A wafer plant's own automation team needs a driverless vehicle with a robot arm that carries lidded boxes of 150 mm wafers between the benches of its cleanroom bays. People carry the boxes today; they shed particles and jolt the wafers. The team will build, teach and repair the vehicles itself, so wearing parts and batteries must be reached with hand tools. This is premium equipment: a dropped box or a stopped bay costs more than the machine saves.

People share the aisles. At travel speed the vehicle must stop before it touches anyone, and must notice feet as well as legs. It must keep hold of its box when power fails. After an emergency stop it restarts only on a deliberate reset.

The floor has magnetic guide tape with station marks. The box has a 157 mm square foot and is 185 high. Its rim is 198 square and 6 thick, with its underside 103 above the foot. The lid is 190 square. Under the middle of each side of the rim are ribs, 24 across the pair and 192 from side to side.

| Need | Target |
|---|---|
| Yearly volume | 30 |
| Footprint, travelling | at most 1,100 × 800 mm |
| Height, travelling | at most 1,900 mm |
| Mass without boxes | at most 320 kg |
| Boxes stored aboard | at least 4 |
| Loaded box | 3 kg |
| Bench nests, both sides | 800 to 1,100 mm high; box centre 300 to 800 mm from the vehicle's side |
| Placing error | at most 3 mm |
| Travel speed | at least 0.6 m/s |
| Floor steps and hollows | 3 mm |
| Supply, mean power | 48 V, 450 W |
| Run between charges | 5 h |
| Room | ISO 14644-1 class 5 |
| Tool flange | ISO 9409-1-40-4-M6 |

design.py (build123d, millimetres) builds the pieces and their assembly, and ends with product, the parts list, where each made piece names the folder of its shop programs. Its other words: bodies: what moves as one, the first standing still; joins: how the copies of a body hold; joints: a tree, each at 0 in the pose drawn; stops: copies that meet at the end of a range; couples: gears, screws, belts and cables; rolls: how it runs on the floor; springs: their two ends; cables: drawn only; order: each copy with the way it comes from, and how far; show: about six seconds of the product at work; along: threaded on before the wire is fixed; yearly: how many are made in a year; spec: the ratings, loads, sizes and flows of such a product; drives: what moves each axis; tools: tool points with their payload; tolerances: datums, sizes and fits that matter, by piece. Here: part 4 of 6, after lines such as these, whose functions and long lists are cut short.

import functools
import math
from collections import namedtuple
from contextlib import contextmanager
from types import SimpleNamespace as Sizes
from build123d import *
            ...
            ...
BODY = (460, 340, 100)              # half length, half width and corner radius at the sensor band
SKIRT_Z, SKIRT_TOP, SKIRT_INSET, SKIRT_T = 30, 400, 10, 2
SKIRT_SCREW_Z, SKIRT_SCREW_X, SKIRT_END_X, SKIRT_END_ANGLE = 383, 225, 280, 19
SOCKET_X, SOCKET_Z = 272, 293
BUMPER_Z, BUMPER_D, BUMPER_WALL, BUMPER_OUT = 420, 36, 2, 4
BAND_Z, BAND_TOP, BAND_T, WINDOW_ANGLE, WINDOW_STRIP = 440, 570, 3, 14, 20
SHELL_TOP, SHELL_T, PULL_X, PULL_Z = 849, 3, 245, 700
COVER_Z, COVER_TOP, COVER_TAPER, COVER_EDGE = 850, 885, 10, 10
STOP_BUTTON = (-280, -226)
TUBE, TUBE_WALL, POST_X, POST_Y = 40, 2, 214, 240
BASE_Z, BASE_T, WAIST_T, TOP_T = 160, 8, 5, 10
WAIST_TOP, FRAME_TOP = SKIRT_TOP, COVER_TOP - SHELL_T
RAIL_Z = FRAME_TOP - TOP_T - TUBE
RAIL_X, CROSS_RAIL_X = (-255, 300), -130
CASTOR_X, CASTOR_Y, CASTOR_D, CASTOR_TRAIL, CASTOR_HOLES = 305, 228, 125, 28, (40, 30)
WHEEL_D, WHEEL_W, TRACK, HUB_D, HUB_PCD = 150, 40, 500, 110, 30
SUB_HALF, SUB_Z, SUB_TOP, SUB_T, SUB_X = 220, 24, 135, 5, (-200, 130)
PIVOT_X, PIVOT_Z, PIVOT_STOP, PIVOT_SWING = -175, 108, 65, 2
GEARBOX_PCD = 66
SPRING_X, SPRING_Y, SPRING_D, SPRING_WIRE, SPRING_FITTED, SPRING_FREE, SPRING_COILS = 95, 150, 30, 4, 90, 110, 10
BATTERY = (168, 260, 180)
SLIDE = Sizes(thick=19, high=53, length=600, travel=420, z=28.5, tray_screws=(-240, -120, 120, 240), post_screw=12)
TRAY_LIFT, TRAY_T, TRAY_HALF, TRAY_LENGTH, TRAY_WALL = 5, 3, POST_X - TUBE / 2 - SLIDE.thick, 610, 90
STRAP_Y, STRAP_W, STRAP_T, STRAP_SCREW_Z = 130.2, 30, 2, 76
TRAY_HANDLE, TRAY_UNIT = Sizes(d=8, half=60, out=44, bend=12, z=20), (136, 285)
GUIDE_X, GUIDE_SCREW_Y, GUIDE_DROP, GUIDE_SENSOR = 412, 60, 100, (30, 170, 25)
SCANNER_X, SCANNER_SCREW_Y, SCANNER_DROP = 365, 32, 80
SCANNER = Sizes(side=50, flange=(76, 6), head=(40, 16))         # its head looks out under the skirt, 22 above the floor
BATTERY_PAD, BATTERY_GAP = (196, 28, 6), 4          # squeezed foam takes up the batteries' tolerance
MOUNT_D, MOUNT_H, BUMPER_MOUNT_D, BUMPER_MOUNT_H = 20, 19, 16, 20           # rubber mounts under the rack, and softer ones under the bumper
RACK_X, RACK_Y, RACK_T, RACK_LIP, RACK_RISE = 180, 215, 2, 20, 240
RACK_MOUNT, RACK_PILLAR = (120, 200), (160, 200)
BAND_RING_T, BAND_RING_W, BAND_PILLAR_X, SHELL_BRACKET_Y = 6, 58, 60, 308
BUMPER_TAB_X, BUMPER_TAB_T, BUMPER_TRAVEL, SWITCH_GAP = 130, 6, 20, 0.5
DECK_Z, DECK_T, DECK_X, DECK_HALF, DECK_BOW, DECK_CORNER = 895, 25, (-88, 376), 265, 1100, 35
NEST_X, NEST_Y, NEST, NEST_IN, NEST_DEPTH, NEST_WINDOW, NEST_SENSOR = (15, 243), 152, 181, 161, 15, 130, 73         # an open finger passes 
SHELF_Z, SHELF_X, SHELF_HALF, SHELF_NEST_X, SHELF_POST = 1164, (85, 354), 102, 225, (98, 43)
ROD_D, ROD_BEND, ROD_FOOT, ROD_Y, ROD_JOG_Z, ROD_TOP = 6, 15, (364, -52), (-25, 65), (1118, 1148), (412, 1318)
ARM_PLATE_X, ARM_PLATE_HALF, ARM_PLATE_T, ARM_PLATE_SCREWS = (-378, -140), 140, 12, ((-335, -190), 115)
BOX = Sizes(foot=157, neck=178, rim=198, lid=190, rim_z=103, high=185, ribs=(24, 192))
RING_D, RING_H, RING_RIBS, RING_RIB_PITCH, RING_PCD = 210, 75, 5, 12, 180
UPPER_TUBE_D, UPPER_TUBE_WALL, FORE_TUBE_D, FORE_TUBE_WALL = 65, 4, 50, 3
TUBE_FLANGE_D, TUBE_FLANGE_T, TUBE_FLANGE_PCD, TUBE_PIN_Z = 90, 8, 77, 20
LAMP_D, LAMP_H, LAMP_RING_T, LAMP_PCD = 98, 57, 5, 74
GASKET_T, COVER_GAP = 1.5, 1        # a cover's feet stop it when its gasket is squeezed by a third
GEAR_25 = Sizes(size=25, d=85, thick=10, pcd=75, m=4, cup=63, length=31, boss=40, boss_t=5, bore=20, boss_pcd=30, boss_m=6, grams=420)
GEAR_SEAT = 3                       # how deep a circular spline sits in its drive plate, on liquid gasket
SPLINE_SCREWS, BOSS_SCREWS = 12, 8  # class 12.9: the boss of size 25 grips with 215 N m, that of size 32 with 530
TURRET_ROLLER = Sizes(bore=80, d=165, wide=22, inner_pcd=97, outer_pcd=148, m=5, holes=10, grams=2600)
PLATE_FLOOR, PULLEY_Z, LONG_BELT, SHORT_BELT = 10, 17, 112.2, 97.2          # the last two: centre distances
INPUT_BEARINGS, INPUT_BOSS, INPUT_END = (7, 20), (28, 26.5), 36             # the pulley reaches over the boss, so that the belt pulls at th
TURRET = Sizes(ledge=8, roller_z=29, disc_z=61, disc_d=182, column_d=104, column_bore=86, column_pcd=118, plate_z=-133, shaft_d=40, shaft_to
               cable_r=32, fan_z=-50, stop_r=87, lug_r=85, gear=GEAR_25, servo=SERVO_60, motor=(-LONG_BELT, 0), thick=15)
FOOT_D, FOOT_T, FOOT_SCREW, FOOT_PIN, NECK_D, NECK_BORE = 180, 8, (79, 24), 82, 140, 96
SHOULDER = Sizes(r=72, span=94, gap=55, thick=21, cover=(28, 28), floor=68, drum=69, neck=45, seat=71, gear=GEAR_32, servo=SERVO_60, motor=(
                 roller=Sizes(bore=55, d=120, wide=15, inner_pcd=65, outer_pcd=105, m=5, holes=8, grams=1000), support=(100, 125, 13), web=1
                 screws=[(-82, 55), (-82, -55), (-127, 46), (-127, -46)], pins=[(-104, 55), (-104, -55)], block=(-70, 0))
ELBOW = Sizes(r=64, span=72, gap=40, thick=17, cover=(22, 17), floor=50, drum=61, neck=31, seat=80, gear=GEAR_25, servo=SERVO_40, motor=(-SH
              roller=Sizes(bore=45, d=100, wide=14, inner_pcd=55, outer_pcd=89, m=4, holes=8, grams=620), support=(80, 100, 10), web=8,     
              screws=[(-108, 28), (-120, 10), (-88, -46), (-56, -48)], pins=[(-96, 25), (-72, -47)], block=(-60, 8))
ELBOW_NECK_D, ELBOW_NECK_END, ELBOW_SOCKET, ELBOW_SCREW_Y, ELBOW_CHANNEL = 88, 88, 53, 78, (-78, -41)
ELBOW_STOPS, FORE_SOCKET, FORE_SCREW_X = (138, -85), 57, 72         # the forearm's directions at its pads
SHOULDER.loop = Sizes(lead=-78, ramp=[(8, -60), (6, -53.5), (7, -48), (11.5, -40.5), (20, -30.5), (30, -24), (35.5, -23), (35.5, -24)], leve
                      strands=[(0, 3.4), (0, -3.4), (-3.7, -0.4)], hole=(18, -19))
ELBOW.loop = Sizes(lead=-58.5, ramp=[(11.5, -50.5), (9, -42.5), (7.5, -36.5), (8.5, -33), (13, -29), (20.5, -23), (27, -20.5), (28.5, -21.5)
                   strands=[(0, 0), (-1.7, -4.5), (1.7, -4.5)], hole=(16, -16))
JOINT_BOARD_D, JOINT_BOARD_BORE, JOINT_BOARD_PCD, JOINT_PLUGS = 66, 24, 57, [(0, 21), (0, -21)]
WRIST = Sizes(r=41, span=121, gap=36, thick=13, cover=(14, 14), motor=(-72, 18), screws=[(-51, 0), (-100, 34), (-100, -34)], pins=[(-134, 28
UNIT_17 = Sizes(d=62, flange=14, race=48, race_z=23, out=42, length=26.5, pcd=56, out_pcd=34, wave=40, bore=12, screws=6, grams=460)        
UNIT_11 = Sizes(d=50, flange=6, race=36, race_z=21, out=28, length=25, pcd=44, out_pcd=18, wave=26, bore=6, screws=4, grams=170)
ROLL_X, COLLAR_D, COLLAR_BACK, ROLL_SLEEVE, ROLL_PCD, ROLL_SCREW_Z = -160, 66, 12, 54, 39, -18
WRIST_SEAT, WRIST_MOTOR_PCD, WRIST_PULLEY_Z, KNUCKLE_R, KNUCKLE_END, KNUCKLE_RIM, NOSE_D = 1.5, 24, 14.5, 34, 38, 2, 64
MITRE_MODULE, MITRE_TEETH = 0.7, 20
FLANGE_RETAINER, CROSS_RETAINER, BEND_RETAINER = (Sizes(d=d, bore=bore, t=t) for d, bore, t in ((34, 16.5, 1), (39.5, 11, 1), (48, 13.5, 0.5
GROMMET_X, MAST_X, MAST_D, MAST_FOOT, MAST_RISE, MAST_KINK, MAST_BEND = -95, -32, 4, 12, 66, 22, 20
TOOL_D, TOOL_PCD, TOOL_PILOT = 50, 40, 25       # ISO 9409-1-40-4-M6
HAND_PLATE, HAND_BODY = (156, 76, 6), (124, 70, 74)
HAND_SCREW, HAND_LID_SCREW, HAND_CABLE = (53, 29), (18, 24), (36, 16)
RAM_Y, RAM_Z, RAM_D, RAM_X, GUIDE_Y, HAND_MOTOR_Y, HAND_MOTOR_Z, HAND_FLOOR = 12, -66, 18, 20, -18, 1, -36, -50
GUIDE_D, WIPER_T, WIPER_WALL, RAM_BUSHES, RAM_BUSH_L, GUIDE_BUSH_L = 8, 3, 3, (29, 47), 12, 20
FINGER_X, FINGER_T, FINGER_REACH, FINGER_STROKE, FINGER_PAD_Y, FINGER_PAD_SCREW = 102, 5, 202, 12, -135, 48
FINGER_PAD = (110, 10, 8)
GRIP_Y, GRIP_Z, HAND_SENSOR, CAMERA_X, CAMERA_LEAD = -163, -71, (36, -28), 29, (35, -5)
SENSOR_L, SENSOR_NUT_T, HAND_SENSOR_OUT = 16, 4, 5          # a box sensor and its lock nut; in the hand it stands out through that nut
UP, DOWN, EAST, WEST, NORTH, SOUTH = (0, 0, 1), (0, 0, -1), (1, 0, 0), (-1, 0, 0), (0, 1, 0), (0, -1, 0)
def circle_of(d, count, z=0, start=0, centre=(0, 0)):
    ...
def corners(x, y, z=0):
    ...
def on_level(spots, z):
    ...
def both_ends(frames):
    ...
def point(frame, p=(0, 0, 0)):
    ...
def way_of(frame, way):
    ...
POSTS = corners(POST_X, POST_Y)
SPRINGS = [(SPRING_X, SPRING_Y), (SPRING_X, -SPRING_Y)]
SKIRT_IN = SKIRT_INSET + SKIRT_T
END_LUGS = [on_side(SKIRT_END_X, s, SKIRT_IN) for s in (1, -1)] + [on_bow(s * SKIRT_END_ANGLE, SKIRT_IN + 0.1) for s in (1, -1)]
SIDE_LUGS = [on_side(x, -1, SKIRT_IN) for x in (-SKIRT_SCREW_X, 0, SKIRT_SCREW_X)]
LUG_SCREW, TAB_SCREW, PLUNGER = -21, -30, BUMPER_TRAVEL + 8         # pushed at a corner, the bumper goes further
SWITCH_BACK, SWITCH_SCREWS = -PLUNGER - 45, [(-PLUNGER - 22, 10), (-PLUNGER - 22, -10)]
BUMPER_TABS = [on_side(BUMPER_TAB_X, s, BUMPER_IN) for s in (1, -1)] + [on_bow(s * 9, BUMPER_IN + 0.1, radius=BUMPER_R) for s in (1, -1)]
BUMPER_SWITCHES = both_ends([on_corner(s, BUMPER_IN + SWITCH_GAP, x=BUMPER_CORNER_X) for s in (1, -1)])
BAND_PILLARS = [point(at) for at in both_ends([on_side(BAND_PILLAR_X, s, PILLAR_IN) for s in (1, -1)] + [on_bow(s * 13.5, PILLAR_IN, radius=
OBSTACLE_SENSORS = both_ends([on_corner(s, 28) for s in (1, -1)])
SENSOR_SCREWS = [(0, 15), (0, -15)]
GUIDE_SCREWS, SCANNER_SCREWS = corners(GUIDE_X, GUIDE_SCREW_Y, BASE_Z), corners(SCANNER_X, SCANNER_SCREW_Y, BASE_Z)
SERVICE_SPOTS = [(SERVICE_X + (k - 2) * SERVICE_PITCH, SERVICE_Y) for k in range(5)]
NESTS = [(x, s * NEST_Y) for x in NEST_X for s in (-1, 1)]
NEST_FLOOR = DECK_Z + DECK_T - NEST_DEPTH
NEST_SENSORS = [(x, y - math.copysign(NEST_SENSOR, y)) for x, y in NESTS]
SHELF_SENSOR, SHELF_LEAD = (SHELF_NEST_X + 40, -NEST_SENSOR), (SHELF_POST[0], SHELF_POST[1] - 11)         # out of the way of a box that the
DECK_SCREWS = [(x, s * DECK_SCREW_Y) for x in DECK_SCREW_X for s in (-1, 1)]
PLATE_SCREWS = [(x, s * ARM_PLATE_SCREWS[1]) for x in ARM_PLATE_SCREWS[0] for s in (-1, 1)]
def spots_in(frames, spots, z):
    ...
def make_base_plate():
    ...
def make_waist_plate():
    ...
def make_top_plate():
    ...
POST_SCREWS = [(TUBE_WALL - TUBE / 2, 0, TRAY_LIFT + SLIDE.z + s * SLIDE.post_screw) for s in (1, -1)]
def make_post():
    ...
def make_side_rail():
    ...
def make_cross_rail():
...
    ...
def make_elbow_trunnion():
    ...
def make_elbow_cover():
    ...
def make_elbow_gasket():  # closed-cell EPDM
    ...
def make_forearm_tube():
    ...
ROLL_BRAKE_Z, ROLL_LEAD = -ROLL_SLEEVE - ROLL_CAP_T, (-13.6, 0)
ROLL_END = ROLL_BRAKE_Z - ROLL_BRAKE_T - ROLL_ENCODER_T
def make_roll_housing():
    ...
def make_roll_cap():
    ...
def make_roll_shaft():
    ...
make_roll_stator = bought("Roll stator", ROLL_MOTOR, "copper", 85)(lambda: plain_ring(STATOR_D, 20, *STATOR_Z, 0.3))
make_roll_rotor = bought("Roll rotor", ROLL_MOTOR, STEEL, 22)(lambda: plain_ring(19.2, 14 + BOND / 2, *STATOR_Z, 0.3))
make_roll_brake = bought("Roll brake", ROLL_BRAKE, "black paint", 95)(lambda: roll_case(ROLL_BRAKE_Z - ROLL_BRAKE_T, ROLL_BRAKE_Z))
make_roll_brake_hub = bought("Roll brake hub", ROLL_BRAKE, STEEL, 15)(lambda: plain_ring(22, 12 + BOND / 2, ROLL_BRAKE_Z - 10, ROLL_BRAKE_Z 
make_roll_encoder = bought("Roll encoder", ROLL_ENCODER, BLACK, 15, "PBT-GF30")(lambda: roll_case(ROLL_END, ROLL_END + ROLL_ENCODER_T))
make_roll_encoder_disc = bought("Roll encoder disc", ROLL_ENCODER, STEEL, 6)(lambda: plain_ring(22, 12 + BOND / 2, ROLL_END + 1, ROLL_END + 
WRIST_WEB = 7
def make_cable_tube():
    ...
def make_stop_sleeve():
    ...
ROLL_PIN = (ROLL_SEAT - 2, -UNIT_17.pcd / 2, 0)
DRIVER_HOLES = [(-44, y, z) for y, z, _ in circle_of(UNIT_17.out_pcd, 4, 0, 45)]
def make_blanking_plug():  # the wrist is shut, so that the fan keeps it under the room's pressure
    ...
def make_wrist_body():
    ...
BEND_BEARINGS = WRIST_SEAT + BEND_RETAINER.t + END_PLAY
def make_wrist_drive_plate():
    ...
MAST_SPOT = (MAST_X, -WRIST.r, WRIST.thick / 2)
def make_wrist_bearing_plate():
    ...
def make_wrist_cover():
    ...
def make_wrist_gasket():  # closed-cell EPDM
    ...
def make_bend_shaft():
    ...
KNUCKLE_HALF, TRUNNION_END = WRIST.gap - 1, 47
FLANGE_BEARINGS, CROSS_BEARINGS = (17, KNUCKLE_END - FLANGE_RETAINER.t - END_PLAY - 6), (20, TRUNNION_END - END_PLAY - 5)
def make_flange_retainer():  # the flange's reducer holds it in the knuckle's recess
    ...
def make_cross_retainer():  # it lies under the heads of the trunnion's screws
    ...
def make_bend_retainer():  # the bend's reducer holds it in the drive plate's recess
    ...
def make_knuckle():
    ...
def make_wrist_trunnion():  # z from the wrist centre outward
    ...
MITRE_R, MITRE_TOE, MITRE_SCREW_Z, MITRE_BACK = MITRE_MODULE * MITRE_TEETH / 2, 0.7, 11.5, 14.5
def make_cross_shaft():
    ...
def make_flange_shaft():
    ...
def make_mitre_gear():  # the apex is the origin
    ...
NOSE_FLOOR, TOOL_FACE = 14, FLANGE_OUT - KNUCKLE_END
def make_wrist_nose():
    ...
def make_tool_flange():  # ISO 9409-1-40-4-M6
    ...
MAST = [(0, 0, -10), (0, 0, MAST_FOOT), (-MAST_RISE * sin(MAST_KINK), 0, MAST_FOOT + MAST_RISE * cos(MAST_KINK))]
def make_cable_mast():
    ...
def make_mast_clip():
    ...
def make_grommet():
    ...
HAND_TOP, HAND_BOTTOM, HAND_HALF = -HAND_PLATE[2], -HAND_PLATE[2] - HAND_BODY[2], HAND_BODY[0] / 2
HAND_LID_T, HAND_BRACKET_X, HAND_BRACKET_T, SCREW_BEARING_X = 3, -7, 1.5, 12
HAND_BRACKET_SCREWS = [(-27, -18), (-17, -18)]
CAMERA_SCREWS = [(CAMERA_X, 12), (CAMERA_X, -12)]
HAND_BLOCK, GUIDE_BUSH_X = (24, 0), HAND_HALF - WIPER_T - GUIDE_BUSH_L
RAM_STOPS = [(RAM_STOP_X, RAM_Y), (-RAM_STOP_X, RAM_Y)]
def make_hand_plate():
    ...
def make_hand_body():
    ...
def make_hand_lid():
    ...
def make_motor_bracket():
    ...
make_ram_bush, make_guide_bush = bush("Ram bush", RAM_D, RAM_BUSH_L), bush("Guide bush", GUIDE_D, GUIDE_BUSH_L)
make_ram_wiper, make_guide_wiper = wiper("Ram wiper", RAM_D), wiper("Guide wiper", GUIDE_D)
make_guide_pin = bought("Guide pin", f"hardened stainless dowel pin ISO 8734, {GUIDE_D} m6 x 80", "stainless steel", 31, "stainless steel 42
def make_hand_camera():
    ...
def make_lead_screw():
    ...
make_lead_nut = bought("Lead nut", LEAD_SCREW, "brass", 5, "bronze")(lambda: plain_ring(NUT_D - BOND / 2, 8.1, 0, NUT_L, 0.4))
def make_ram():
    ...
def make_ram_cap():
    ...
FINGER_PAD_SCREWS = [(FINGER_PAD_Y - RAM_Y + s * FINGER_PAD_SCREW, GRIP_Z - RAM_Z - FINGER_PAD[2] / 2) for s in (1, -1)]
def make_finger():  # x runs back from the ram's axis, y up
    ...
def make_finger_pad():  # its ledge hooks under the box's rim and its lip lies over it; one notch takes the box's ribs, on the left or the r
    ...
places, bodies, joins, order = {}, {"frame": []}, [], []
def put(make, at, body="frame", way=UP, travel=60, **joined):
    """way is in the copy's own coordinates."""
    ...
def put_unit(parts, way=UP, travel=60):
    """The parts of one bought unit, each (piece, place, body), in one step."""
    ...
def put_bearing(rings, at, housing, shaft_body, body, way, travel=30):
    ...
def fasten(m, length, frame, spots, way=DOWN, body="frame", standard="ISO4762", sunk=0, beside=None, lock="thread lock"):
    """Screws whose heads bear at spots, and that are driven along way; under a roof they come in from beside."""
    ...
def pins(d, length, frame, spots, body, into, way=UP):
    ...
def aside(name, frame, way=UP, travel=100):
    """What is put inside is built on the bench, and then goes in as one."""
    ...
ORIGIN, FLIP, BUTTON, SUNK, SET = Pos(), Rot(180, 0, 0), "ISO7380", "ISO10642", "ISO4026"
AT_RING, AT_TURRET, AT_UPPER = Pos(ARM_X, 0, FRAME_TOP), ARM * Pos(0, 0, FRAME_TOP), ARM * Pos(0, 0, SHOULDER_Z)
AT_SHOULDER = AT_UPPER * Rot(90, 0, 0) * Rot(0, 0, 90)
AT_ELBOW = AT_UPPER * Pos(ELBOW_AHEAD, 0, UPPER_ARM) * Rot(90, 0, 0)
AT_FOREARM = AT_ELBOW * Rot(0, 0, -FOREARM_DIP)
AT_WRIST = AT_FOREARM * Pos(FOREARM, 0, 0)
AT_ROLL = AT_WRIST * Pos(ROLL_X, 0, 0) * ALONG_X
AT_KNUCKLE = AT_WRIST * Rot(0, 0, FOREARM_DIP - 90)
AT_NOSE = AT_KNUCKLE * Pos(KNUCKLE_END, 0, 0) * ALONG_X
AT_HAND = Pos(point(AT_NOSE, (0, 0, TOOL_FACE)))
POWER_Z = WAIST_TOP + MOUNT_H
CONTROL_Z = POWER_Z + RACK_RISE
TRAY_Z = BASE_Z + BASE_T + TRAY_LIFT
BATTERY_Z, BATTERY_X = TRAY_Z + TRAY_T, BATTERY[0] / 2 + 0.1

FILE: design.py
BATTERIES = [Pos(x, y, BATTERY_Z) * Rot(0, 0, 0 if x < 0 else 180) for x, y, _ in corners(BATTERY_X, STRAP_Y)]
POLE_X, POLE_Z, INNER_POLE, OUTER_POLE = BATTERY_X - BATTERY_POLES[0], BATTERY_Z + BATTERY[2], STRAP_Y - BATTERY_POLES[1], STRAP_Y + BATTERY_POLES[1]
AT_POSTS = [Pos(x, y, BASE_Z + BASE_T) * Rot(0, 0, 0 if x > 0 else 180) for x, y, _ in POSTS]
SIDES, ENDS = (("left", 1), ("right", -1)), (("front", ORIGIN), ("rear", Rot(0, 0, 180)))


def build_frame():
    base = put(make_base_plate, Pos(0, 0, BASE_Z))
    for side, y in ((1, SUB_HALF - SUB_T - 1), (-1, TOP_T + 1 + SUB_T - SUB_HALF)):
        put(make_pivot_lug, Pos(PIVOT_X, y, PIVOT_Z) * Rot(90, 0, 0), way=SOUTH, weld=base)
    posts = [put(make_post, at, weld=base) for at in AT_POSTS]
    put(make_waist_plate, Pos(0, 0, WAIST_TOP), travel=480, weld=posts)
    rails = [put(make_side_rail, Pos(RAIL_X[0], side * POST_Y, RAIL_Z + TUBE / 2) * ALONG_X, way=WEST, weld=pair) for side, pair in ((1, posts[:2]), (-1, posts[2:]))]
    rails.append(put(make_cross_rail, Pos(CROSS_RAIL_X, POST_Y - TUBE / 2, RAIL_Z + TUBE / 2) * Rot(90, 0, 0), way=NORTH, weld=list(rails)))
    put(make_top_plate, Pos(0, 0, FRAME_TOP), weld=rails)


def build_running_gear():
    for k, (x, y, _) in enumerate(corners(CASTOR_X, CASTOR_Y), 1):
        at = Pos(x, y, BASE_Z)
        put_unit([(make_castor_plate, at, "frame"), (make_castor_fork, at, f"castor fork {k}"),
                  (make_castor_wheel, at * Pos(-CASTOR_TRAIL, 0, CASTOR_AXLE) * Rot(90, 0, 0), f"castor wheel {k}")], DOWN)
        fasten(8, 12, at, corners(*CASTOR_HOLES, -4), UP)
    for make_pillar, spots in ((make_guide_pillar, GUIDE_SCREWS), (make_scanner_pillar, SCANNER_SCREWS)):
        for spot in spots:
            put(make_pillar, Pos(spot) * FLIP, travel=20)
    for _, end in ENDS:
        at = end * Pos(SCANNER_X, 0, BASE_Z - SCANNER_DROP)
        put(make_floor_scanner, at, way=DOWN, travel=20)
        fasten(5, 16, at, [(0, s * SCANNER_SCREW_Y, -SCANNER.flange[1]) for s in (1, -1)], UP, sunk=SCANNER.side)
        at = end * Pos(GUIDE_X, 0, BASE_Z - GUIDE_DROP)
        put(make_guide_sensor, at, way=DOWN, travel=20)
        fasten(5, 16, at, [(0, s * GUIDE_SCREW_Y, -8) for s in (1, -1)], UP, sunk=GUIDE_SENSOR[2] - 8)
    seat = SUB_Z + SUB_T + SPRING_FITTED
    for x, y in SPRINGS:
        put(make_spring_stud, Pos(x, y, BASE_Z + BASE_T), way=DOWN, travel=20)
        for make, z in ((make_nut, BASE_Z - 8.4), (make_lock_nut, seat + 2.5), (make_spring_washer, seat), (make_traction_spring, SUB_Z + SUB_T)):
            put(make, Pos(x, y, z), way=DOWN, travel=90)
    with aside("drive unit", ORIGIN, DOWN, 150):
        subframe = put(make_subframe, Pos(0, 0, SUB_Z), "subframe")
        for spot in on_level(SPRINGS, SUB_Z + SUB_T):
            put(make_spring_spigot, Pos(spot), "subframe", weld=subframe)
        for name, side in SIDES:
            at, wheel = Pos(0, side * (SUB_HALF - SUB_T), WHEEL_D / 2) * Rot(-side * 90, 0, 0), f"{name} wheel"
            put_unit([(make_wheel_gearmotor, at, "subframe"), (make_wheel_gearmotor_output, at, wheel)], [(0, 0, -HUB_OUT - 3), (0, -side * 110, 0)])
            fasten(6, 16, at, circle_of(GEARBOX_PCD, 4, SUB_T, 45), DOWN, "subframe")
            with aside(wheel, at):
                hub = put(make_wheel_hub, at * Pos(0, 0, HUB_OUT - 2), wheel)
                band, _ = put_unit([(make, at * Pos(0, 0, HUB_OUT - 2), wheel) for make in (make_tyre_band, make_tyre)])
                joins.append([band, hub, "glue"])
            fasten(6, 20, at, circle_of(HUB_PCD, 4, HUB_OUT + 10), DOWN, wheel)
    for _, side in SIDES:
        for x in (PIVOT_X, PIVOT_X + PIVOT_STOP):
            put(make_pivot_screw, Pos(x, side * (SUB_HALF - SUB_T - 1), PIVOT_Z) * Rot(-side * 90, 0, 0), travel=20)


def put_pulley(make, at, body, travel=20):
    copy = put(make, at, body, travel=travel)
    length = 6 if make.m == 4 else 4
    fasten(make.m, length, at, [(make.bore / 2 - FLAT + length, 0, make.screw_z)], WEST, body, SET)
    return copy


drive_lines = {}        # joint: the copies that its drive runs through


def build_drive_plate(name, j, make_plate, at, body):
    """Input shaft, wave generator, motor and pulleys on their plate."""
    (motor_parts, small, _), shaft_body, rotor, s = j.drive, f"{name} input", f"{name} rotor", j.servo
    plate = put(make_plate, at, body)
    with aside(f"{name} input shaft", at, DOWN, INPUT_END + 10):
        shaft = put(make_input_shaft, at, shaft_body)
        for z, way in zip(INPUT_BEARINGS, (DOWN, UP)):
            joins.append([put_bearing(BEARING_6801, at * Pos(0, 0, z), plate, shaft_body, body, way, 40), shaft, "press"])
    with aside(f"{name} seal", at, DOWN, 35):
        put(make_shaft_seal, at * Pos(0, 0, GEAR_SEAT + 0.5), body, DOWN, 10, press=put(make_seal_carrier, at, body))
    fasten(3, 10, at, CARRIER_SCREWS, UP, body, SUNK)
    wave = put(j.set[2], at, shaft_body, DOWN, 30)
    fasten(4, 4, at, [(6 - FLAT + 4, 0, WAVE_SCREW_Z)], WEST, shaft_body, SET)
    at_motor = at * motor_frame(j)
    motor_copies = put_unit([(motor_parts[0], at_motor * Rot(0, 0, s.turn), body), (motor_parts[1], at_motor * Rot(0, 0, 180), rotor)], DOWN)
    fasten(s.m, 16, at_motor, circle_of(s.pcd, 4, PLATE_FLOOR, 45 + s.turn), DOWN, body)
    wheels = [put_pulley(small, at_motor * Pos(0, 0, PULLEY_Z) * Rot(0, 0, 180), rotor), put_pulley(BIG_PULLEY, at * Pos(0, 0, PULLEY_Z), shaft_body)]
    drive_lines[name] = Sizes(motor=motor_copies, wave=wave, wheels=wheels, at=at, at_motor=at_motor)


def build_reducer(name, j, make_plate, at, at_output, body, moving, beside=None):
    g = j.gear
    flexspline = put(j.set[1], at_output, moving)
    fasten(g.boss_m, 2 * g.boss_m + 4, at_output, circle_of(g.boss_pcd, BOSS_SCREWS, g.boss_t - g.length), DOWN, moving, sunk=g.length, beside=beside)
    put(j.set[0], at, body, travel=30)
    with aside(f"{name} drive plate", at, UP, 60):
        build_drive_plate(name, j, make_plate, at, body)
    fasten(g.m, 5 * g.m + 5, at, circle_of(g.pcd, SPLINE_SCREWS, PLATE_FLOOR), DOWN, body, sunk=INPUT_END - PLATE_FLOOR, beside=beside)
    drive_lines[name].belt = put(j.drive[2], at * belt_frame(j) * Pos(0, 0, PULLEY_Z), body, "threaded")
    drive_lines[name].flexspline = flexspline


def build_turret():
    t, b, top = TURRET, TURRET_ROLLER, TURRET.roller_z + TURRET_ROLLER.wide
    ring_copy = put(make_turret_ring, AT_RING)
    fasten(8, 25, AT_RING, circle_of(RING_PCD, 6, -TOP_T), UP)
    for spot in on_level(TURRET_PINS, TURRET_STEP - 10.5):
        put(stop_pin(6, 18), AT_RING * Pos(spot), travel=25, glue=ring_copy)
    column = put(make_turret_column, AT_RING, travel=220, press=ring_copy)
    for trunk in TRUNKS:
        put(sleeve(trunk.d + 3, trunk.d, 16), AT_RING * Pos(28, t.cable_r, trunk.z) * ALONG_X, travel=25, press=column)
    fasten(5, 16, AT_RING, circle_of(t.column_pcd, 6, t.ledge + 8))
    put_unit([(t.rings[0], AT_RING * Pos(0, 0, top) * FLIP, "frame"), (t.rings[1], AT_TURRET * Pos(0, 0, top) * FLIP, "turret")], DOWN)
    fasten(5, 25, AT_RING, roller_holes(b, b.outer_pcd, top - b.m - 0.5))
    with aside("turret disc", AT_TURRET, UP, 200):
        disc = put(make_turret_disc, AT_TURRET, "turret")
        put(stop_pin(6, 20), AT_TURRET * Pos(0, t.lug_r, RING_H - 21), "turret", DOWN, glue=disc)
        pins(6, 16, AT_TURRET, on_level(FOOT_PINS, RING_H - 9), "turret", disc)
        put(make_turret_shaft, AT_TURRET, "turret", DOWN, press=disc)
        fasten(6, 30, AT_TURRET, circle_of(GEAR_25.boss_pcd, BOSS_SCREWS, RING_H - 12), DOWN, "turret")
    fasten(5, 25, AT_TURRET, roller_holes(b, b.inner_pcd, RING_H - 10), DOWN, "turret")
    below = Pos(0, 0, t.plate_z) * FLIP
    build_reducer("turret", t, make_turret_drive_plate, AT_RING * below * Rot(0, 0, 90), AT_TURRET * below, "frame", "turret", (-250, 250, 0))
    at_fan = AT_RING * Pos(0, -FAN_FLAT, t.fan_z) * Rot(90, 0, 0)
    put(make_suction_fan, at_fan, travel=30)
    put(make_exhaust_filter, at_fan * Pos(0, 0, 20), travel=30)
    fasten(3, 40, at_fan, on_level(FAN_SCREWS, 34))

def put_units(units, floor):
    for unit in units:
        for frame in unit.frames:
            put(unit.make, Pos(0, 0, floor) * frame)
        fasten(4, 8, ORIGIN, on_level(unit.screws, floor + UNIT_FOOT), sunk=unit.size[2])


def build_batteries():
    """A drawer: with the side skirts off and its plug pulled, it runs out to either side, and brings that side's two batteries, their strap and all their poles into the open."""
    with aside("batteries", ORIGIN, SOUTH, 700):
        tray = put(make_battery_tray, Pos(0, 0, TRAY_Z))
        stops = [Rot(0, 0, turn) * Pos(0, -STRAP_Y - BATTERY[1] / 2 - BATTERY_GAP, BATTERY_Z) for turn in (0, 180)]
        welded = [put(make_battery_stop, at, weld=tray) for at in stops]
        for at, stop in zip(stops, welded):
            put(make_tray_handle, at * Pos(0, -TRAY_T, TRAY_HANDLE.z), way=SOUTH, travel=30, weld=stop)
        for turn in (0, 180):
            at = Pos(0, 0, TRAY_Z + SLIDE.z) * Rot(0, turn, 0) * Pos(TRAY_HALF, 0, 0)
            put_unit([(make_slide_rail, at, "frame"), (make_slide_runner, at, "frame")], EAST, 30)
            fasten(5, 10, at, [(-TRAY_T, y, 0) for y in SLIDE.tray_screws], EAST, standard=BUTTON)
        for at, stop, turn in zip(stops, welded, (90, 270)):
            put(make_battery_pad, at * Pos(0, 0, 21) * Rot(-90, 0, 0), travel=10, glue=stop)
            put(make_battery_pad, Rot(0, 0, turn) * Pos(0, TRAY_T - TRAY_HALF, BATTERY_Z + 55) * Rot(-90, 0, 0), travel=10, glue=tray)
        put_units([BATTERY_PLUG, BATTERY_FUSE], BATTERY_Z)
        for at in BATTERIES:
            battery = put(make_battery, at, travel=100)
            for side in (1, -1):
                pole = Vector(point(at, (BATTERY_POLES[0], side * BATTERY_POLES[1], BATTERY[2])))
                put(make_pole_cover, Pos(pole) * Rot(0, 0, math.copysign(90, pole.Y - at.position.Y)), travel=15, press=battery)
        for y in (STRAP_Y, -STRAP_Y):
            at = Pos(0, y, POLE_Z + BATTERY_GAP + STRAP_T) * FLIP
            with aside(f"strap {1 + (y < 0)}", at, DOWN, 170):
                put(make_battery_pad, at * Pos(0, 0, STRAP_T), glue=put(make_battery_strap, at))
            for side in (1, -1):
                fasten(3, 5, ORIGIN, [(side * (TRAY_HALF + STRAP_T + 0.05), y, TRAY_Z + STRAP_SCREW_Z)], (-side, 0, 0), standard=BUTTON)
    for at in AT_POSTS:
        fasten(6, 6, at, POST_SCREWS, WEST, sunk=TUBE)


def build_rack():
    for spot in corners(*RACK_MOUNT, WAIST_TOP):
        put(make_rubber_mount, Pos(spot), travel=15)
    with aside("rack", ORIGIN, [(0, 0, 10), (0, -600, 0)]):
        put(make_edge_guard, Pos(0, -RACK_SLOT_Y, POWER_Z), travel=10, press=put(make_power_tray, Pos(0, 0, POWER_Z)))
        put_units(POWER_UNITS, POWER_Z + RACK_T)
        for spot in corners(*RACK_PILLAR, POWER_Z + RACK_T):
            put(make_rack_pillar, Pos(spot))
        fasten(5, 12, ORIGIN, corners(*RACK_PILLAR, POWER_Z), UP)
        with aside("control tray", ORIGIN):
            tray = put(make_control_tray, Pos(0, 0, CONTROL_Z))
            put(make_edge_guard, Pos(0, RACK_SLOT_Y, CONTROL_Z), travel=10, press=tray)
            for x, y, _ in STOP_BOARD_SCREWS:
                put(make_clinch_standoff, Pos(x, y, CONTROL_Z), way=DOWN, press=tray)
            put(make_stop_board, Pos(*STOP_BOARD_AT, CONTROL_Z + 10))
            fasten(3, 6, ORIGIN, on_level(STOP_BOARD_SCREWS, CONTROL_Z + 10 + BOARD_T))
            put_units(CONTROL_UNITS, CONTROL_Z + RACK_T)
        fasten(5, 12, ORIGIN, corners(*RACK_PILLAR, CONTROL_Z + RACK_T))
    for side in (1, -1):
        fasten(5, 8, ORIGIN, corners(RACK_MOUNT[0], side * RACK_MOUNT[1], POWER_Z + RACK_T)[:2], beside=(0, side * 200, 0))


def outward(frame):
    """Turns a frame whose x points outward so that z does."""
    return frame * ALONG_X


def build_body():
    waist = Pos(0, 0, WAIST_TOP)
    for lug in both_ends(END_LUGS + SIDE_LUGS):
        put(make_skirt_lug, waist * lug * Pos(0, 0, -WAIST_T), way=DOWN, travel=10)
    fasten(5, 12, ORIGIN, spots_in(both_ends(END_LUGS + SIDE_LUGS), [(LUG_SCREW, 0)], WAIST_TOP))
    tab_z, sleeves = WAIST_TOP + BUMPER_MOUNT_H, []
    for name, end in ENDS:
        for spot in spots_in(BUMPER_TABS, [(TAB_SCREW, 0)], WAIST_TOP):
            put(make_bumper_mount, end * Pos(spot), travel=15)
        with aside(f"{name} bumper", end, EAST, 480):
            tube = put(make_bumper, end * Pos(0, 0, BUMPER_Z), press=sleeves)
            for tab in BUMPER_TABS:
                put(make_bumper_tab, end * Pos(0, 0, tab_z) * tab, way=WEST, travel=20, weld=tube)
        fasten(5, 12, end, spots_in(BUMPER_TABS, [(TAB_SCREW, 0)], tab_z + BUMPER_TAB_T))
        if name == "front":
            sleeves = [put(make_bumper_sleeve, Pos(0, side * (BODY[1] + BUMPER_OUT), BUMPER_Z) * ALONG_X, way=DOWN, travel=20, press=tube) for _, side in SIDES]
    for switch in BUMPER_SWITCHES:
        put(make_bumper_switch, waist * switch, way=[(-10, 0, 0), (0, 0, 50), (200, 0, 0)])
    fasten(4, 14, ORIGIN, spots_in(BUMPER_SWITCHES, SWITCH_SCREWS, WAIST_TOP - WAIST_T), UP)
    for name, end in ENDS:
        with aside(f"{name} skirt", end, EAST, 250):
            put(make_end_skirt, end)
            at = end * Pos(SOCKET_X, SKIRT_INSET - BODY[1], SOCKET_Z) * Rot(90, 0, 0)
            if name == "front":
                put_unit([(make_charging_socket, at, "frame"), (make_socket_insert, at, "frame")])
                put(make_panel_nut, at * Pos(0, 0, -SKIRT_T - 5), way=DOWN, travel=35)
            else:
                put_unit([(make_isolator, at, "frame"), (make_isolator_knob, at, "frame")], DOWN, 35)
                put(make_panel_nut, at, travel=30)
        for lug in END_LUGS:
            fasten(5, 10, end * lug, [(SKIRT_T + 0.1 * (lug in END_LUGS[2:]), 0, SKIRT_SCREW_Z)], WEST, standard=BUTTON)
    rings = []
    for make_pillar, z, ring_z in ((make_low_pillar, WAIST_TOP, BAND_Z), (make_high_pillar, BAND_Z + BAND_RING_T, BAND_TOP - BAND_RING_T)):
        for spot in on_level(BAND_PILLARS, z):
            put(make_pillar, Pos(spot), travel=30)
        rings.append(put(make_band_ring, Pos(0, 0, ring_z), travel=980 - ring_z))
        if ring_z == BAND_Z:
            for sensor in OBSTACLE_SENSORS:
                put(make_obstacle_sensor, Pos(0, 0, BAND_Z + BAND_RING_T) * sensor)
            fasten(4, 14, ORIGIN, spots_in(OBSTACLE_SENSORS, SENSOR_SCREWS, BAND_Z + BAND_RING_T + 8))
    fasten(5, 16, ORIGIN, on_level(BAND_PILLARS, BAND_TOP))
    for name, end in ENDS:
        put(make_end_panel, end, way=EAST, glue=rings)
        with aside(f"{name} ribbed panel", end, SOUTH, 60):
            panel = put(make_ribbed_panel, end * Pos(0, BAND_T - BODY[1], BAND_Z) * Rot(90, 0, 0))
            for spot in on_level(PANEL_POSTS[2:], BAND_TOP - BAND_RING_T):
                put(make_panel_post, end * Pos(spot), way=NORTH, travel=10, glue=panel)
        fasten(5, 16, end, on_level(PANEL_POSTS[2:], BAND_TOP))
        for turn in (ORIGIN, FLIP):
            put(make_corner_window, end * Pos(0, 0, BAND_Z + PANEL_H / 2) * turn, way=(cos(45), -sin(45), 0), glue=rings)
        for strip in WINDOW_STRIPS:
            put(make_window_strip, end * strip, way=EAST, travel=20, glue=rings)
        for sonar in END_SONARS + SIDE_SONARS:
            put(make_sonar, end * outward(sonar), travel=45)
    for x, y, _ in SHELL_BRACKETS:
        put(make_shell_bracket, Pos(x, y, BAND_TOP) * Rot(0, 0, 0 if y > 0 else 180), travel=30)
    fasten(5, 10, ORIGIN, on_level(SHELL_BRACKETS, BAND_TOP + BRACKET_T))
    with aside("top cover", ORIGIN, UP, 130):
        put(make_top_cover, ORIGIN)
        at = Pos(*STOP_BUTTON, COVER_TOP)
        put_unit([(make_stop_button_collar, at, "frame"), (make_stop_button, at, "frame")])
        for make, spot in zip(SERVICE_FITTINGS, SERVICE_SPOTS):
            put(make, Pos(*spot, COVER_TOP))
        for spot in on_level([STOP_BUTTON, *SERVICE_SPOTS], COVER_TOP - SHELL_T - 5):
            put(make_button_nut, Pos(spot), way=DOWN, travel=45)
    put(make_arm_plate, Pos(0, 0, COVER_TOP), travel=90)         # it and the top cover hide nothing that is serviced; they come off only with the arm unbolted at its foot
    fasten(5, 20, ORIGIN, on_level(PLATE_SCREWS, COVER_TOP + ARM_PLATE_T - 5.5))


def close_body():
    """The side skirts and the shell's halves go on last: behind them lie batteries, rack and turret drive."""
    for name, end in ENDS:
        put(make_side_skirt, end * Pos(0, SKIRT_IN - BODY[1], 0) * Rot(90, 0, 0))
        for lug in SIDE_LUGS:
            fasten(5, 10, end * lug, [(SKIRT_T, 0, SKIRT_SCREW_Z)], WEST, standard=BUTTON)
        with aside(f"{name} shell", end * SPLIT, SOUTH, 480):
            half = put(make_shell_half, end * SPLIT)
            with aside(f"{name} seam strip", end * SPLIT, EAST, 30):
                put(make_insert, end * SPLIT * SEAM_INSERT, travel=10, press=put(make_seam_strip, end * SPLIT, glue=half))        # melted in with a hot iron
            for pull in PULLS[:2]:
                put(make_shell_pull, end * pull, travel=15, glue=half)
    for at in both_ends([SPLIT * SEAM_SCREW]):
        fasten(4, 10, at, [(0, 0, 0)], standard=BUTTON, lock="nylon patch")         # a liquid would crack the ABS
    for pull in PULLS:
        fasten(4, 8, pull, [(*PULL_SCREW[:2], PULL_FLOOR)], standard=BUTTON, lock="nylon patch")


def put_nest(x, y, z, sensor):
    put(make_nest, Pos(x, y, z + DECK_T - NEST_DEPTH), travel=25)
    fasten(3, 16, Pos(x, y, z), on_level(NEST_SCREWS, 0), UP)
    put(make_box_sensor, Pos(*sensor, z + DECK_T - NEST_DEPTH - 1), way=DOWN, travel=20)
    put(make_sensor_nut, Pos(*sensor, z) * FLIP, travel=15)


def build_deck():
    for spot in on_level(DECK_SCREWS, FRAME_TOP):
        put(make_deck_spacer, Pos(spot), travel=20)
    with aside("deck", ORIGIN, UP, 60):
        put(make_deck, Pos(0, 0, DECK_Z))
        for (x, y), sensor in zip(NESTS, NEST_SENSORS):
            put_nest(x, y, DECK_Z, sensor)
        put(sleeve(6, 3, 4), Pos(*SHELF_LEAD, DECK_Z + DECK_T - 4), travel=10, press="Deck-1")
        for spot in on_level(SHELF_POSTS, DECK_Z + DECK_T):
            put(make_shelf_post, Pos(spot))
        fasten(6, 35, ORIGIN, on_level(SHELF_POSTS, DECK_Z), UP)
        with aside("shelf", ORIGIN):
            put(make_shelf, Pos(0, 0, SHELF_Z))
            put_nest(SHELF_NEST_X, 0, SHELF_Z, SHELF_SENSOR)
        fasten(6, 35, ORIGIN, on_level(SHELF_POSTS, SHELF_Z + DECK_T))
    fasten(6, 40, ORIGIN, on_level(DECK_SCREWS, DECK_Z + DECK_T - 6.5))


def put_covers(make_gasket, make_cover, j, at, body):
    for side in (at, at * FLIP):
        face = side * Pos(0, 0, j.gap + j.thick)
        put(make_gasket, face, body, travel=30)
        put(make_cover, face * Pos(0, 0, COVER_GAP), body, travel=30)
        fasten(3, 10, face, cover_screws(j, COVER_GAP + 4), DOWN, body, BUTTON)


def put_connector(kind, at, body, flipped=False):
    put(kind.make, at * Pos(0, 0, BLOCK_FLANGE) * FLIP if flipped else at, body, DOWN if flipped else UP, 20)
    fasten(3, 10, at, [(0, y, BLOCK_FLANGE) for y in kind.screws], DOWN, body)


def build_fork(name, j, parts, housing, at, at_drum, body, moving):
    """The drum and its drive are built on the bench; they go into the housing from the belt's side."""
    make_drum, make_gear_housing, make_plate, make_trunnion = parts
    b, inner_face, (hub, back) = j.roller, Pos(0, 0, j.gap), web_of(j)
    pins(6, 20, at, on_level(j.pins, j.gap - 10), body, housing)
    with aside(f"{name} drive", at, UP, 2 * j.gap + j.thick + 20):
        put(make_gear_housing, at * inner_face, body)
        put_unit([(j.rings[0], at * Pos(0, 0, hub), body), (j.rings[1], at_drum * Pos(0, 0, hub), moving)], DOWN)
        fasten(b.m, 4 * b.m, at, roller_holes(b, b.outer_pcd, hub + b.m + 0.5), UP, body)
        drum_copy = put(make_drum, at_drum, moving, DOWN, 80)
        fasten(b.m, 4 * b.m, at_drum, roller_holes(b, b.inner_pcd, back), UP, moving)
        outer, inner = put_unit([(j.bearing[0], at * Pos(0, 0, 1 - j.gap), moving), (j.bearing[1], at * Pos(0, 0, 1 - j.gap), body)], DOWN)
        joins.append([outer, drum_copy, "press"])
        build_reducer(name, j, make_plate, at * inner_face, at_drum * inner_face, body, moving)
    fasten(5, 20, at, on_level(j.screws, j.gap + PLATE_FLOOR), DOWN, body)
    at_floor = at * Pos(0, 0, -j.floor)
    put(make_trunnion, at_floor, body, DOWN, glue=inner)        # a retainer of medium strength, so that it can be drawn
    fasten(4, 12, at_floor, circle_of(trunnion_pcd(j), 4, -4, 45), UP, body)
    j.at_board = at * Pos(0, 0, j.support[2] - j.gap - 3 - 6) * FLIP
    for spot in circle_of(JOINT_BOARD_PCD, 3, -6, 60):
        put(make_board_spacer, j.at_board * Pos(spot), body, travel=30)
    put(make_joint_board, j.at_board, body, travel=40)
    fasten(3, 6, j.at_board, circle_of(JOINT_BOARD_PCD, 3, BOARD_T, 60), DOWN, body)
    put_connector(TRUNK_CONNECTOR, at_floor * Pos(*j.block) * FLIP, body)
    return drum_copy


def build_upper_arm():
    housing = put(make_shoulder_housing, AT_SHOULDER, "turret", EAST)
    put(make_foot_plate, AT_TURRET, "turret", EAST, 20, glue=housing)
    fasten(6, 20, AT_TURRET, corners(*FOOT_SCREW, RING_H + FOOT_T), DOWN, "turret")
    for side in (1, -1):
        put(make_shoulder_pad, AT_SHOULDER * Plane((-SHOULDER.shelf, 0, 0), x_dir=(0, side, 0), z_dir=(0, 0, -side)).location, "turret", NORTH, 20, glue=housing)
    build_fork("shoulder", SHOULDER, (make_shoulder_drum, make_shoulder_gear_housing, make_shoulder_drive_plate, make_shoulder_trunnion), housing, AT_SHOULDER, AT_SHOULDER, "turret", "upper arm")
    link, at_tube = "upper arm", AT_UPPER * Pos(0, 0, UPPER_TUBE_Z)
    with aside("upper arm tube", AT_UPPER):
        flange = put(make_tube_flange, AT_UPPER * Pos(0, 0, SHOULDER.seat), link)
        tube = put(make_upper_arm_tube, at_tube, link, glue=flange)
        for spot, way in radial(UPPER_TUBE_D / 2 - 8, TUBE_PIN_Z, 2, 0):
            pins(4, 8, at_tube, [spot], link, [tube, flange], -Vector(way))
        put(sleeve(6, 3, 4), AT_UPPER * Pos(0.2 - UPPER_TUBE_D / 2, 0, LAMP_LEAD_Z) * ALONG_X, link, DOWN, 10, press=tube)
    fasten(6, 20, at_tube, circle_of(TUBE_FLANGE_PCD, 4, 0, 45), DOWN, link)
    low, high = AT_UPPER * Pos(0, 0, LAMP_TOP - LAMP_H), AT_UPPER * Pos(0, 0, LAMP_TOP) * Rot(0, 180, 0)
    with aside("lamp", low, UP, 120):
        put(make_lamp_ring, low, link)
        top = LAMP_RING_T + LAMP_SPIGOT
        for spot in circle_of(LAMP_PCD, 4, top, 45):
            put(make_nylon_spacer, low * Pos(spot), link, travel=10)
        for turn in (90, -90):
            put(make_lamp_board, low * Pos(0, 0, top + 3) * Rot(0, 0, turn), link, travel=20)
        fasten(2.5, 8, low, circle_of(LAMP_PCD, 4, top + 3 + BOARD_T, 45), DOWN, link)
        put(make_lamp_lens, low * Pos(0, 0, LAMP_RING_T), link)
        put(make_lamp_ring, high, link, DOWN, 20)
    for at in (low, high):
        fasten(3, 12, at, [(0, UPPER_TUBE_D / 2 + 12, LAMP_RING_T / 2)], SOUTH, link, SET)
    housing = put(make_elbow_housing, AT_ELBOW, link, NORTH, glue=tube)
    for spot, way in radial(ELBOW_NECK_D / 2, -ELBOW_SCREW_Y):
        fasten(4, 16, AT_ELBOW * NECK_FRAME, [spot], way, link, SUNK)
    for pad in ELBOW_PADS:
        put(make_stop_pad, AT_ELBOW * pad, link, travel=20, glue=housing)
    return build_fork("elbow", ELBOW, (make_elbow_drum, make_elbow_gear_housing, make_elbow_drive_plate, make_elbow_trunnion), housing, AT_ELBOW, AT_FOREARM, link, "forearm")


def put_reducer_unit(parts, at, at_output, three_bodies, shaft, way=UP):
    case, output, wave = put_unit(list(zip(parts, (at, at_output, at), three_bodies)), way, 40)
    joins.append([wave, shaft, "glue"])
    return Sizes(flexspline=output, wave=wave)


def build_roll():
    """The forearm roll drive, with the wrist's body on it."""
    at, link, rotor = AT_ROLL, "forearm", "forearm roll input"
    housing = put(make_roll_housing, at, link)
    front = put_bearing(BEARING_6801, at * Pos(0, 0, -20), housing, rotor, link, DOWN, 50)
    stator = put(make_roll_stator, at, link, DOWN, glue=housing)
    with aside("roll rotor", at, DOWN):
        shaft = put(make_roll_shaft, at, rotor, press=front)
        magnets = put(make_roll_rotor, at, rotor, glue=shaft)
    with aside("roll cap", at, DOWN, 50):
        cap = put(make_roll_cap, at, link)
        put(sleeve(4, 3, 9), at * Pos(*ROLL_LEAD, ROLL_BRAKE_Z), link, travel=12, press=cap)
        joins.append([put_bearing(BEARING_6801, at * Pos(0, 0, -ROLL_SLEEVE - 1), cap, rotor, link, UP), shaft, "press"])
    for fixed, turning in ((make_roll_brake, make_roll_brake_hub), (make_roll_encoder, make_roll_encoder_disc)):
        joins.append([put_unit([(fixed, at, link), (turning, at, rotor)], DOWN, 35)[1], shaft, "glue"])
    fasten(2.5, 35, at, circle_of(ROLL_PCD, 3, ROLL_END), UP, link)
    line = drive_lines["forearm roll"] = put_reducer_unit(REDUCER_17, at, at, (link, "wrist", rotor), shaft)
    line.motor, line.at = [stator, magnets], at
    spots = circle_of(UNIT_17.pcd, 6, UNIT_17.flange, 30)
    put(make_stop_sleeve, at * Pos(spots[1]), link, travel=15)
    fasten(3, 20, at, [*spots[2:], spots[0]], DOWN, link)
    fasten(3, 22, at, on_level(spots[1:2], UNIT_17.flange + 3), DOWN, link)
    with aside("wrist body", at, UP, 40):
        body = put(make_wrist_body, AT_WRIST, "wrist")
        put(stop_pin(4, 16), AT_WRIST * Pos(ROLL_PIN) * ALONG_X * Pos(0, 0, -6.5), "wrist", DOWN, 20, glue=body)
        for side in (ORIGIN, FLIP):
            pins(4, 12, AT_WRIST * side, on_level(WRIST.pins, WRIST.gap - 6), "wrist", body)
        put(make_grommet, AT_WRIST * Pos(GROMMET_X, WRIST.r, 0) * Rot(-90, 0, 0), "wrist", travel=15, press=body)
    fasten(3, 14, at, circle_of(UNIT_17.out_pcd, 4, UNIT_17.length + WRIST_WEB, 45), DOWN, "wrist")
    for spot in DRIVER_HOLES:
        put(make_blanking_plug, AT_WRIST * Pos(spot) * ALONG_X, "wrist", travel=12, press=body)
    put(make_cable_tube, at, "wrist", DOWN, 130, glue=body)
    return housing


def put_wrist_motor(at, rotor):
    at_motor = at * motor_frame(WRIST)
    motor_copies = put_unit([(WRIST_MOTOR[0], at_motor, "wrist"), (WRIST_MOTOR[1], at_motor, rotor)], DOWN, 40)
    fasten(3, 10, at_motor, circle_of(WRIST_MOTOR_PCD, 2, 6, 90), DOWN, "wrist")
    return motor_copies, at_motor, put_pulley(WRIST_PULLEY, at_motor * Pos(0, 0, WRIST_PULLEY_Z), rotor)


def build_mitre_shaft(make_shaft, rings, levels, at, housing, body, gear_first):
    """Two bearings on their shaft go into the housing from outside."""
    with aside(f"{body} shaft", at, UP, 50):
        shaft = put(make_shaft, at, body)
        for z, way in zip(levels, (DOWN, UP)):
            joins.append([put_bearing(rings, at * Pos(0, 0, z), housing, body, "knuckle", way), shaft, "press"])
        if gear_first:
            return shaft, put_mitre_gear(at, body)
    return shaft, put_mitre_gear(at, body)


def put_mitre_gear(at, body):
    gear = put(make_mitre_gear, at, body, DOWN, 15)
    fasten(3, 3, at, [(2.5 - FLAT + 3, 0, MITRE_SCREW_Z)], WEST, body, SET)
    return gear

def build_wrist():
    near, far = AT_WRIST * Pos(0, 0, WRIST.gap), AT_WRIST * FLIP * Pos(0, 0, WRIST.gap)
    at_unit, at_cross, at_input = Pos(0, 0, WRIST.gap + WRIST_SEAT) * FLIP, AT_KNUCKLE * FLIP, AT_KNUCKLE * ALONG_X * Rot(0, 0, 180 / MITRE_TEETH)
    with aside("bend drive", near, UP, 100):
        plate = put(make_wrist_drive_plate, near, "wrist")
        inner = [put_bearing(BEARING_688, near * Pos(0, 0, BEND_BEARINGS + z), plate, "bend input", "wrist", DOWN) for z in (5, 0)]
        shaft = put(make_bend_shaft, near, "bend input", DOWN, 40, press=inner)
        put(make_bend_retainer, near * Pos(0, 0, WRIST_SEAT), "wrist", DOWN, 20)
        bend = drive_lines["bend"] = put_reducer_unit(REDUCER_17, AT_WRIST * at_unit, AT_KNUCKLE * at_unit, ("wrist", "knuckle", "bend input"), shaft)
        fasten(3, 20, AT_WRIST * at_unit, circle_of(UNIT_17.pcd, 6, UNIT_17.flange, 30), DOWN, "wrist")
        bend.motor, bend.at_motor, small = put_wrist_motor(near, "bend rotor")
        bend.at, bend.wheels = near, [small, put_pulley(BEND_PULLEY, near * Pos(0, 0, WRIST_PULLEY_Z), "bend input")]
        bend.belt = put(make_wrist_belt, near * belt_frame(WRIST) * Pos(0, 0, WRIST_PULLEY_Z), "wrist", "threaded")
        with aside("knuckle", near, DOWN, 40):
            knuckle = put(make_knuckle, AT_KNUCKLE, "knuckle")
            shaft, driven = build_mitre_shaft(make_flange_shaft, BEARING_626, FLANGE_BEARINGS, at_input, knuckle, "flange input", True)
            put(make_flange_retainer, AT_NOSE * Pos(0, 0, -FLANGE_RETAINER.t), "knuckle", travel=20)
            at_output = AT_HAND * Pos(0, 0, TOOL_FACE) * FLIP
            flange = drive_lines["flange"] = put_reducer_unit(REDUCER_11, AT_NOSE, at_output, ("knuckle", "hand", "flange input"), shaft)
            put(make_wrist_nose, AT_NOSE, "knuckle", travel=40)
            fasten(3, 20, AT_NOSE, circle_of(UNIT_11.pcd, 4, NOSE_FLOOR, 45), DOWN, "knuckle")
            put(make_tool_flange, at_output, "hand", travel=25)
            fasten(3, 12, at_output, circle_of(UNIT_11.out_pcd, 4, TOOL_FACE - 8, 45), DOWN, "hand")
        with aside("wrist trunnion", at_cross, UP, 40):
            trunnion_copy = put(make_wrist_trunnion, at_cross, "knuckle")
            _, driver = build_mitre_shaft(make_cross_shaft, BEARING_686, CROSS_BEARINGS, at_cross, trunnion_copy, "cross shaft", False)
        put(make_cross_retainer, at_cross * Pos(0, 0, TRUNNION_END), "knuckle", travel=20)
        fasten(3, 65, at_cross, circle_of(UNIT_17.out_pcd, 4, TRUNNION_END + CROSS_RETAINER.t, 45), DOWN, "knuckle")
    fasten(4, 16, near, on_level(WRIST.screws, WRIST.thick - 5), DOWN, "wrist")
    with aside("wrist bearing plate", far, UP, 70):
        plate = put(make_wrist_bearing_plate, far, "wrist")
        joins.append([put_bearing(BEARING_6808, far, plate, "knuckle", "wrist", DOWN), trunnion_copy, "press"])
        flange.motor, flange.at_motor, small = put_wrist_motor(far, "flange rotor")
        put_connector(HARNESS_CONNECTOR, far * Pos(*WRIST.block, WRIST.thick), "wrist", flipped=True)
        mast = put(make_cable_mast, AT_MAST, "wrist", travel=20, glue=plate)
        clip = put(make_mast_clip, AT_CLIP, "wrist", travel=15, glue=mast)
        put(sleeve(8, 5, 14), AT_CLIP * Pos(-7, 0, 14) * ALONG_X, "wrist", travel=16, press=clip)
    fasten(4, 16, far, on_level(WRIST.screws, WRIST.thick - 5), DOWN, "wrist")
    flange.at, flange.gears, flange.wheels = at_input, [driver, driven], [small, put_pulley(CROSS_PULLEY, at_cross * Pos(0, 0, WRIST.gap + WRIST_PULLEY_Z), "cross shaft")]
    flange.belt = put(make_wrist_belt, far * belt_frame(WRIST) * Pos(0, 0, WRIST_PULLEY_Z), "wrist", "threaded")


AT_MAST = AT_WRIST * Pos(MAST_X, WRIST.r, -WRIST.gap - MAST_SPOT[2]) * Rot(-90, 0, 0)
AT_CLIP = AT_MAST * Pos(MAST[-1]) * Rot(0, -MAST_KINK, 0) * Pos(0, 0, -7.5)


def build_forearm(drum_copy):
    at_tube = AT_FOREARM * Pos(FORE_SOCKET, 0, 0) * ALONG_X
    tube = put(make_forearm_tube, at_tube, "forearm", glue=drum_copy)
    for spot, way in radial(ELBOW.neck, FORE_SCREW_X):
        fasten(3, 10, AT_FOREARM * ALONG_X, [spot], way, "forearm", SUNK)
    with aside("wrist", ORIGIN, [way_of(AT_ROLL, (0, 0, 95)), (0, 300, 0)]):
        build_roll()
        build_wrist()
        build_hand()
        put_covers(make_wrist_gasket, make_wrist_cover, WRIST, AT_WRIST, "wrist")
    for spot, way in radial(FORE_TUBE_D / 2, ROLL_SCREW_Z):
        fasten(3, 8, AT_ROLL, [spot], way, "forearm", SUNK)


AT_LEAD_SCREW = AT_HAND * Pos(0, RAM_Y, RAM_Z) * ALONG_X
AT_HAND_MOTOR = AT_HAND * Pos(HAND_BRACKET_X - HAND_BRACKET_T, HAND_MOTOR_Y, HAND_MOTOR_Z) * ALONG_X


def build_hand():
    at = AT_HAND
    put(dowel(6, 12), at * Pos(TOOL_PCD / 2, 0, -5), "hand", DOWN, 20, press="Tool flange-1")
    with aside("hand plate", at, DOWN, 20):
        plate = put(make_hand_plate, at, "hand")
        put(make_grommet, at * Pos(*HAND_CABLE, 0), "hand", travel=15, press=plate)
    fasten(6, 16, at, circle_of(TOOL_PCD, 4, HAND_TOP, 45), UP, "hand")
    with aside("hand", at, DOWN, 30):
        body = put(make_hand_body, at, "hand")
        bearings = [put_bearing(BEARING_688, AT_LEAD_SCREW * turn * Pos(0, 0, SCREW_BEARING_X), body, "lead screw", "hand", UP, 60) for turn in (ORIGIN, FLIP)]
        with aside("hand motor", at):
            put(make_motor_bracket, at * Pos(0, 0, HAND_FLOOR), "hand")
            motor_copies = put_unit([(HAND_MOTOR[0], AT_HAND_MOTOR, "hand"), (HAND_MOTOR[1], AT_HAND_MOTOR, "hand rotor")], DOWN, 30)
            fasten(3, 6, AT_HAND_MOTOR, circle_of(17, 2, HAND_BRACKET_T, 90), DOWN, "hand", BUTTON)
            small = put_pulley(HAND_PULLEY, AT_HAND_MOTOR * Pos(0, 0, HAND_BRACKET_T - HAND_BRACKET_X - 4.5), "hand rotor")
        fasten(3, 6, at, on_level(HAND_BRACKET_SCREWS, HAND_FLOOR + HAND_BRACKET_T), DOWN, "hand")
        at_pulley = AT_LEAD_SCREW * Pos(0, 0, -4.5)
        large = put(SCREW_PULLEY, at_pulley, "lead screw", EAST, 30)
        at_belt = at_pulley * Rot(0, 0, math.degrees(math.atan2(RAM_Y - HAND_MOTOR_Y, HAND_MOTOR_Z - RAM_Z)))
        line = drive_lines["grip"] = Sizes(motor=motor_copies, wheels=[small, large], belt=put(make_hand_belt, at_belt, "hand", "threaded"), nuts=[])
        line.screw = put(make_lead_screw, AT_LEAD_SCREW, "lead screw", travel=115, glue=bearings)       # a retainer of medium strength: it is pushed out to change the belt
        fasten(3, 4, AT_LEAD_SCREW, [(4 - FLAT + 4, 0, 0)], WEST, "lead screw", SET)
        put_connector(HARNESS_CONNECTOR, at * Pos(*HAND_BLOCK, HAND_FLOOR), "hand")
        for name, side in (("left finger", 1), ("right finger", -1)):
            out = at * Pos(0, RAM_Y, RAM_Z) * Rot(0, side * 90, 0)
            at_sensor = at * Pos(side * HAND_SENSOR[0], -HAND_BODY[1] / 2, HAND_SENSOR[1]) * Rot(90, 0, 0)
            put(make_box_sensor, at_sensor * Pos(0, 0, HAND_SENSOR_OUT), "hand", travel=20)
            put(make_sensor_nut, at_sensor, "hand", travel=15)
            guide = out * Pos(0, GUIDE_Y - RAM_Y, 0)
            for make, axis, x in (*[(make_ram_bush, out, x) for x in RAM_BUSHES], (make_guide_bush, guide, GUIDE_BUSH_X),
                                  (make_ram_wiper, out, HAND_HALF - WIPER_T), (make_guide_wiper, guide, HAND_HALF - WIPER_T)):
                put(make, axis * Pos(0, 0, x), "hand", travel=40, press=body)
            with aside(name, out, UP, 50):
                at_finger = at * Pos(side * (FINGER_X + FINGER_T / 2) - FINGER_T / 2, RAM_Y, RAM_Z) * Plane.YZ.location
                finger = put(make_finger, at_finger, name)
                put(make_guide_pin, guide * Pos(0, 0, FINGER_X + FINGER_T - 80), name, DOWN, 20, press=finger)
                ram = put(make_ram, out * Pos(0, 0, RAM_X) * Rot(0, 0, 90 - side * 90), name, DOWN, 20)
                line.nuts.append(put(make_lead_nut, out * Pos(0, 0, RAM_X), name, DOWN, 20, glue=ram))
                put(make_ram_cap, out * Pos(0, 0, FINGER_X + FINGER_T), name, travel=10)
                fasten(5, 12, out, [(0, 0, FINGER_X + FINGER_T + 3)], DOWN, name, BUTTON)
                put(make_finger_pad, at * Plane((side * FINGER_X, FINGER_PAD_Y, GRIP_Z - FINGER_PAD[2] / 2), x_dir=(0, side, 0), z_dir=UP).location, name, NORTH, 15)
                fasten(3, 12, at_finger, on_level(FINGER_PAD_SCREWS, FINGER_T * (side > 0)), (0, 0, -side), name, BUTTON)
        lid = at * Pos(0, 0, HAND_BOTTOM)
        with aside("hand lid", lid, DOWN, 20):
            put(make_hand_lid, lid, "hand")
            at_camera = lid * Pos(CAMERA_X, 0, -HAND_LID_T) * FLIP
            put(make_hand_camera, at_camera, "hand", travel=15)
            fasten(3, 8, at_camera, [(0, y, 5) for _, y in CAMERA_SCREWS], DOWN, "hand")
        fasten(3, 8, lid, corners(*HAND_LID_SCREW, -HAND_LID_T), UP, "hand", BUTTON)
        line.stops = fasten(4, 10, lid, on_level(RAM_STOPS, -HAND_LID_T), UP, "hand", BUTTON)
    fasten(4, 50, at, corners(*HAND_SCREW, HAND_BOTTOM + 30), UP, "hand")


build_frame()
build_running_gear()
build_turret()
build_batteries()
build_rack()
build_body()
build_deck()
build_forearm(build_upper_arm())
put_covers(make_shoulder_gasket, make_shoulder_cover, SHOULDER, AT_SHOULDER, "turret")
put_covers(make_elbow_gasket, make_elbow_cover, ELBOW, AT_ELBOW, "upper arm")
close_body()
put(make_wafer_box, AT_HAND * Pos(0, GRIP_Y, GRIP_Z - BOX.rim_z), "hand", [(0, 0, 25), (0, -480, 0)])       # its rim lies in the grooves of the two pads; counted to the hand
order[-1]["aside"] = {copy: (side * FINGER_STROKE, 0, 0) for name, side in SIDES for copy in bodies[f"{name} finger"]}
put(make_guard_rod, ORIGIN, way=[(0, 0, ROD_DEPTH + 2), (150, 0, 0)])
for y in ROD_Y:
    at_clip = Pos(SHELF_X[1], y, SHELF_Z + DECK_T / 2) * Plane.YZ.location
    put(make_rod_clip, at_clip, travel=15)
    fasten(3, 16, at_clip, [(CLIP_SCREW, 0, 9), (-CLIP_SCREW, 0, 9)])
put(make_wafer_box, Pos(*NESTS[2], NEST_FLOOR), way=[(0, 0, 20), (0, -220, 0)], rests="Deck-1")


# ---------------------------------------------------------------- cables but for the hand's
cables = []
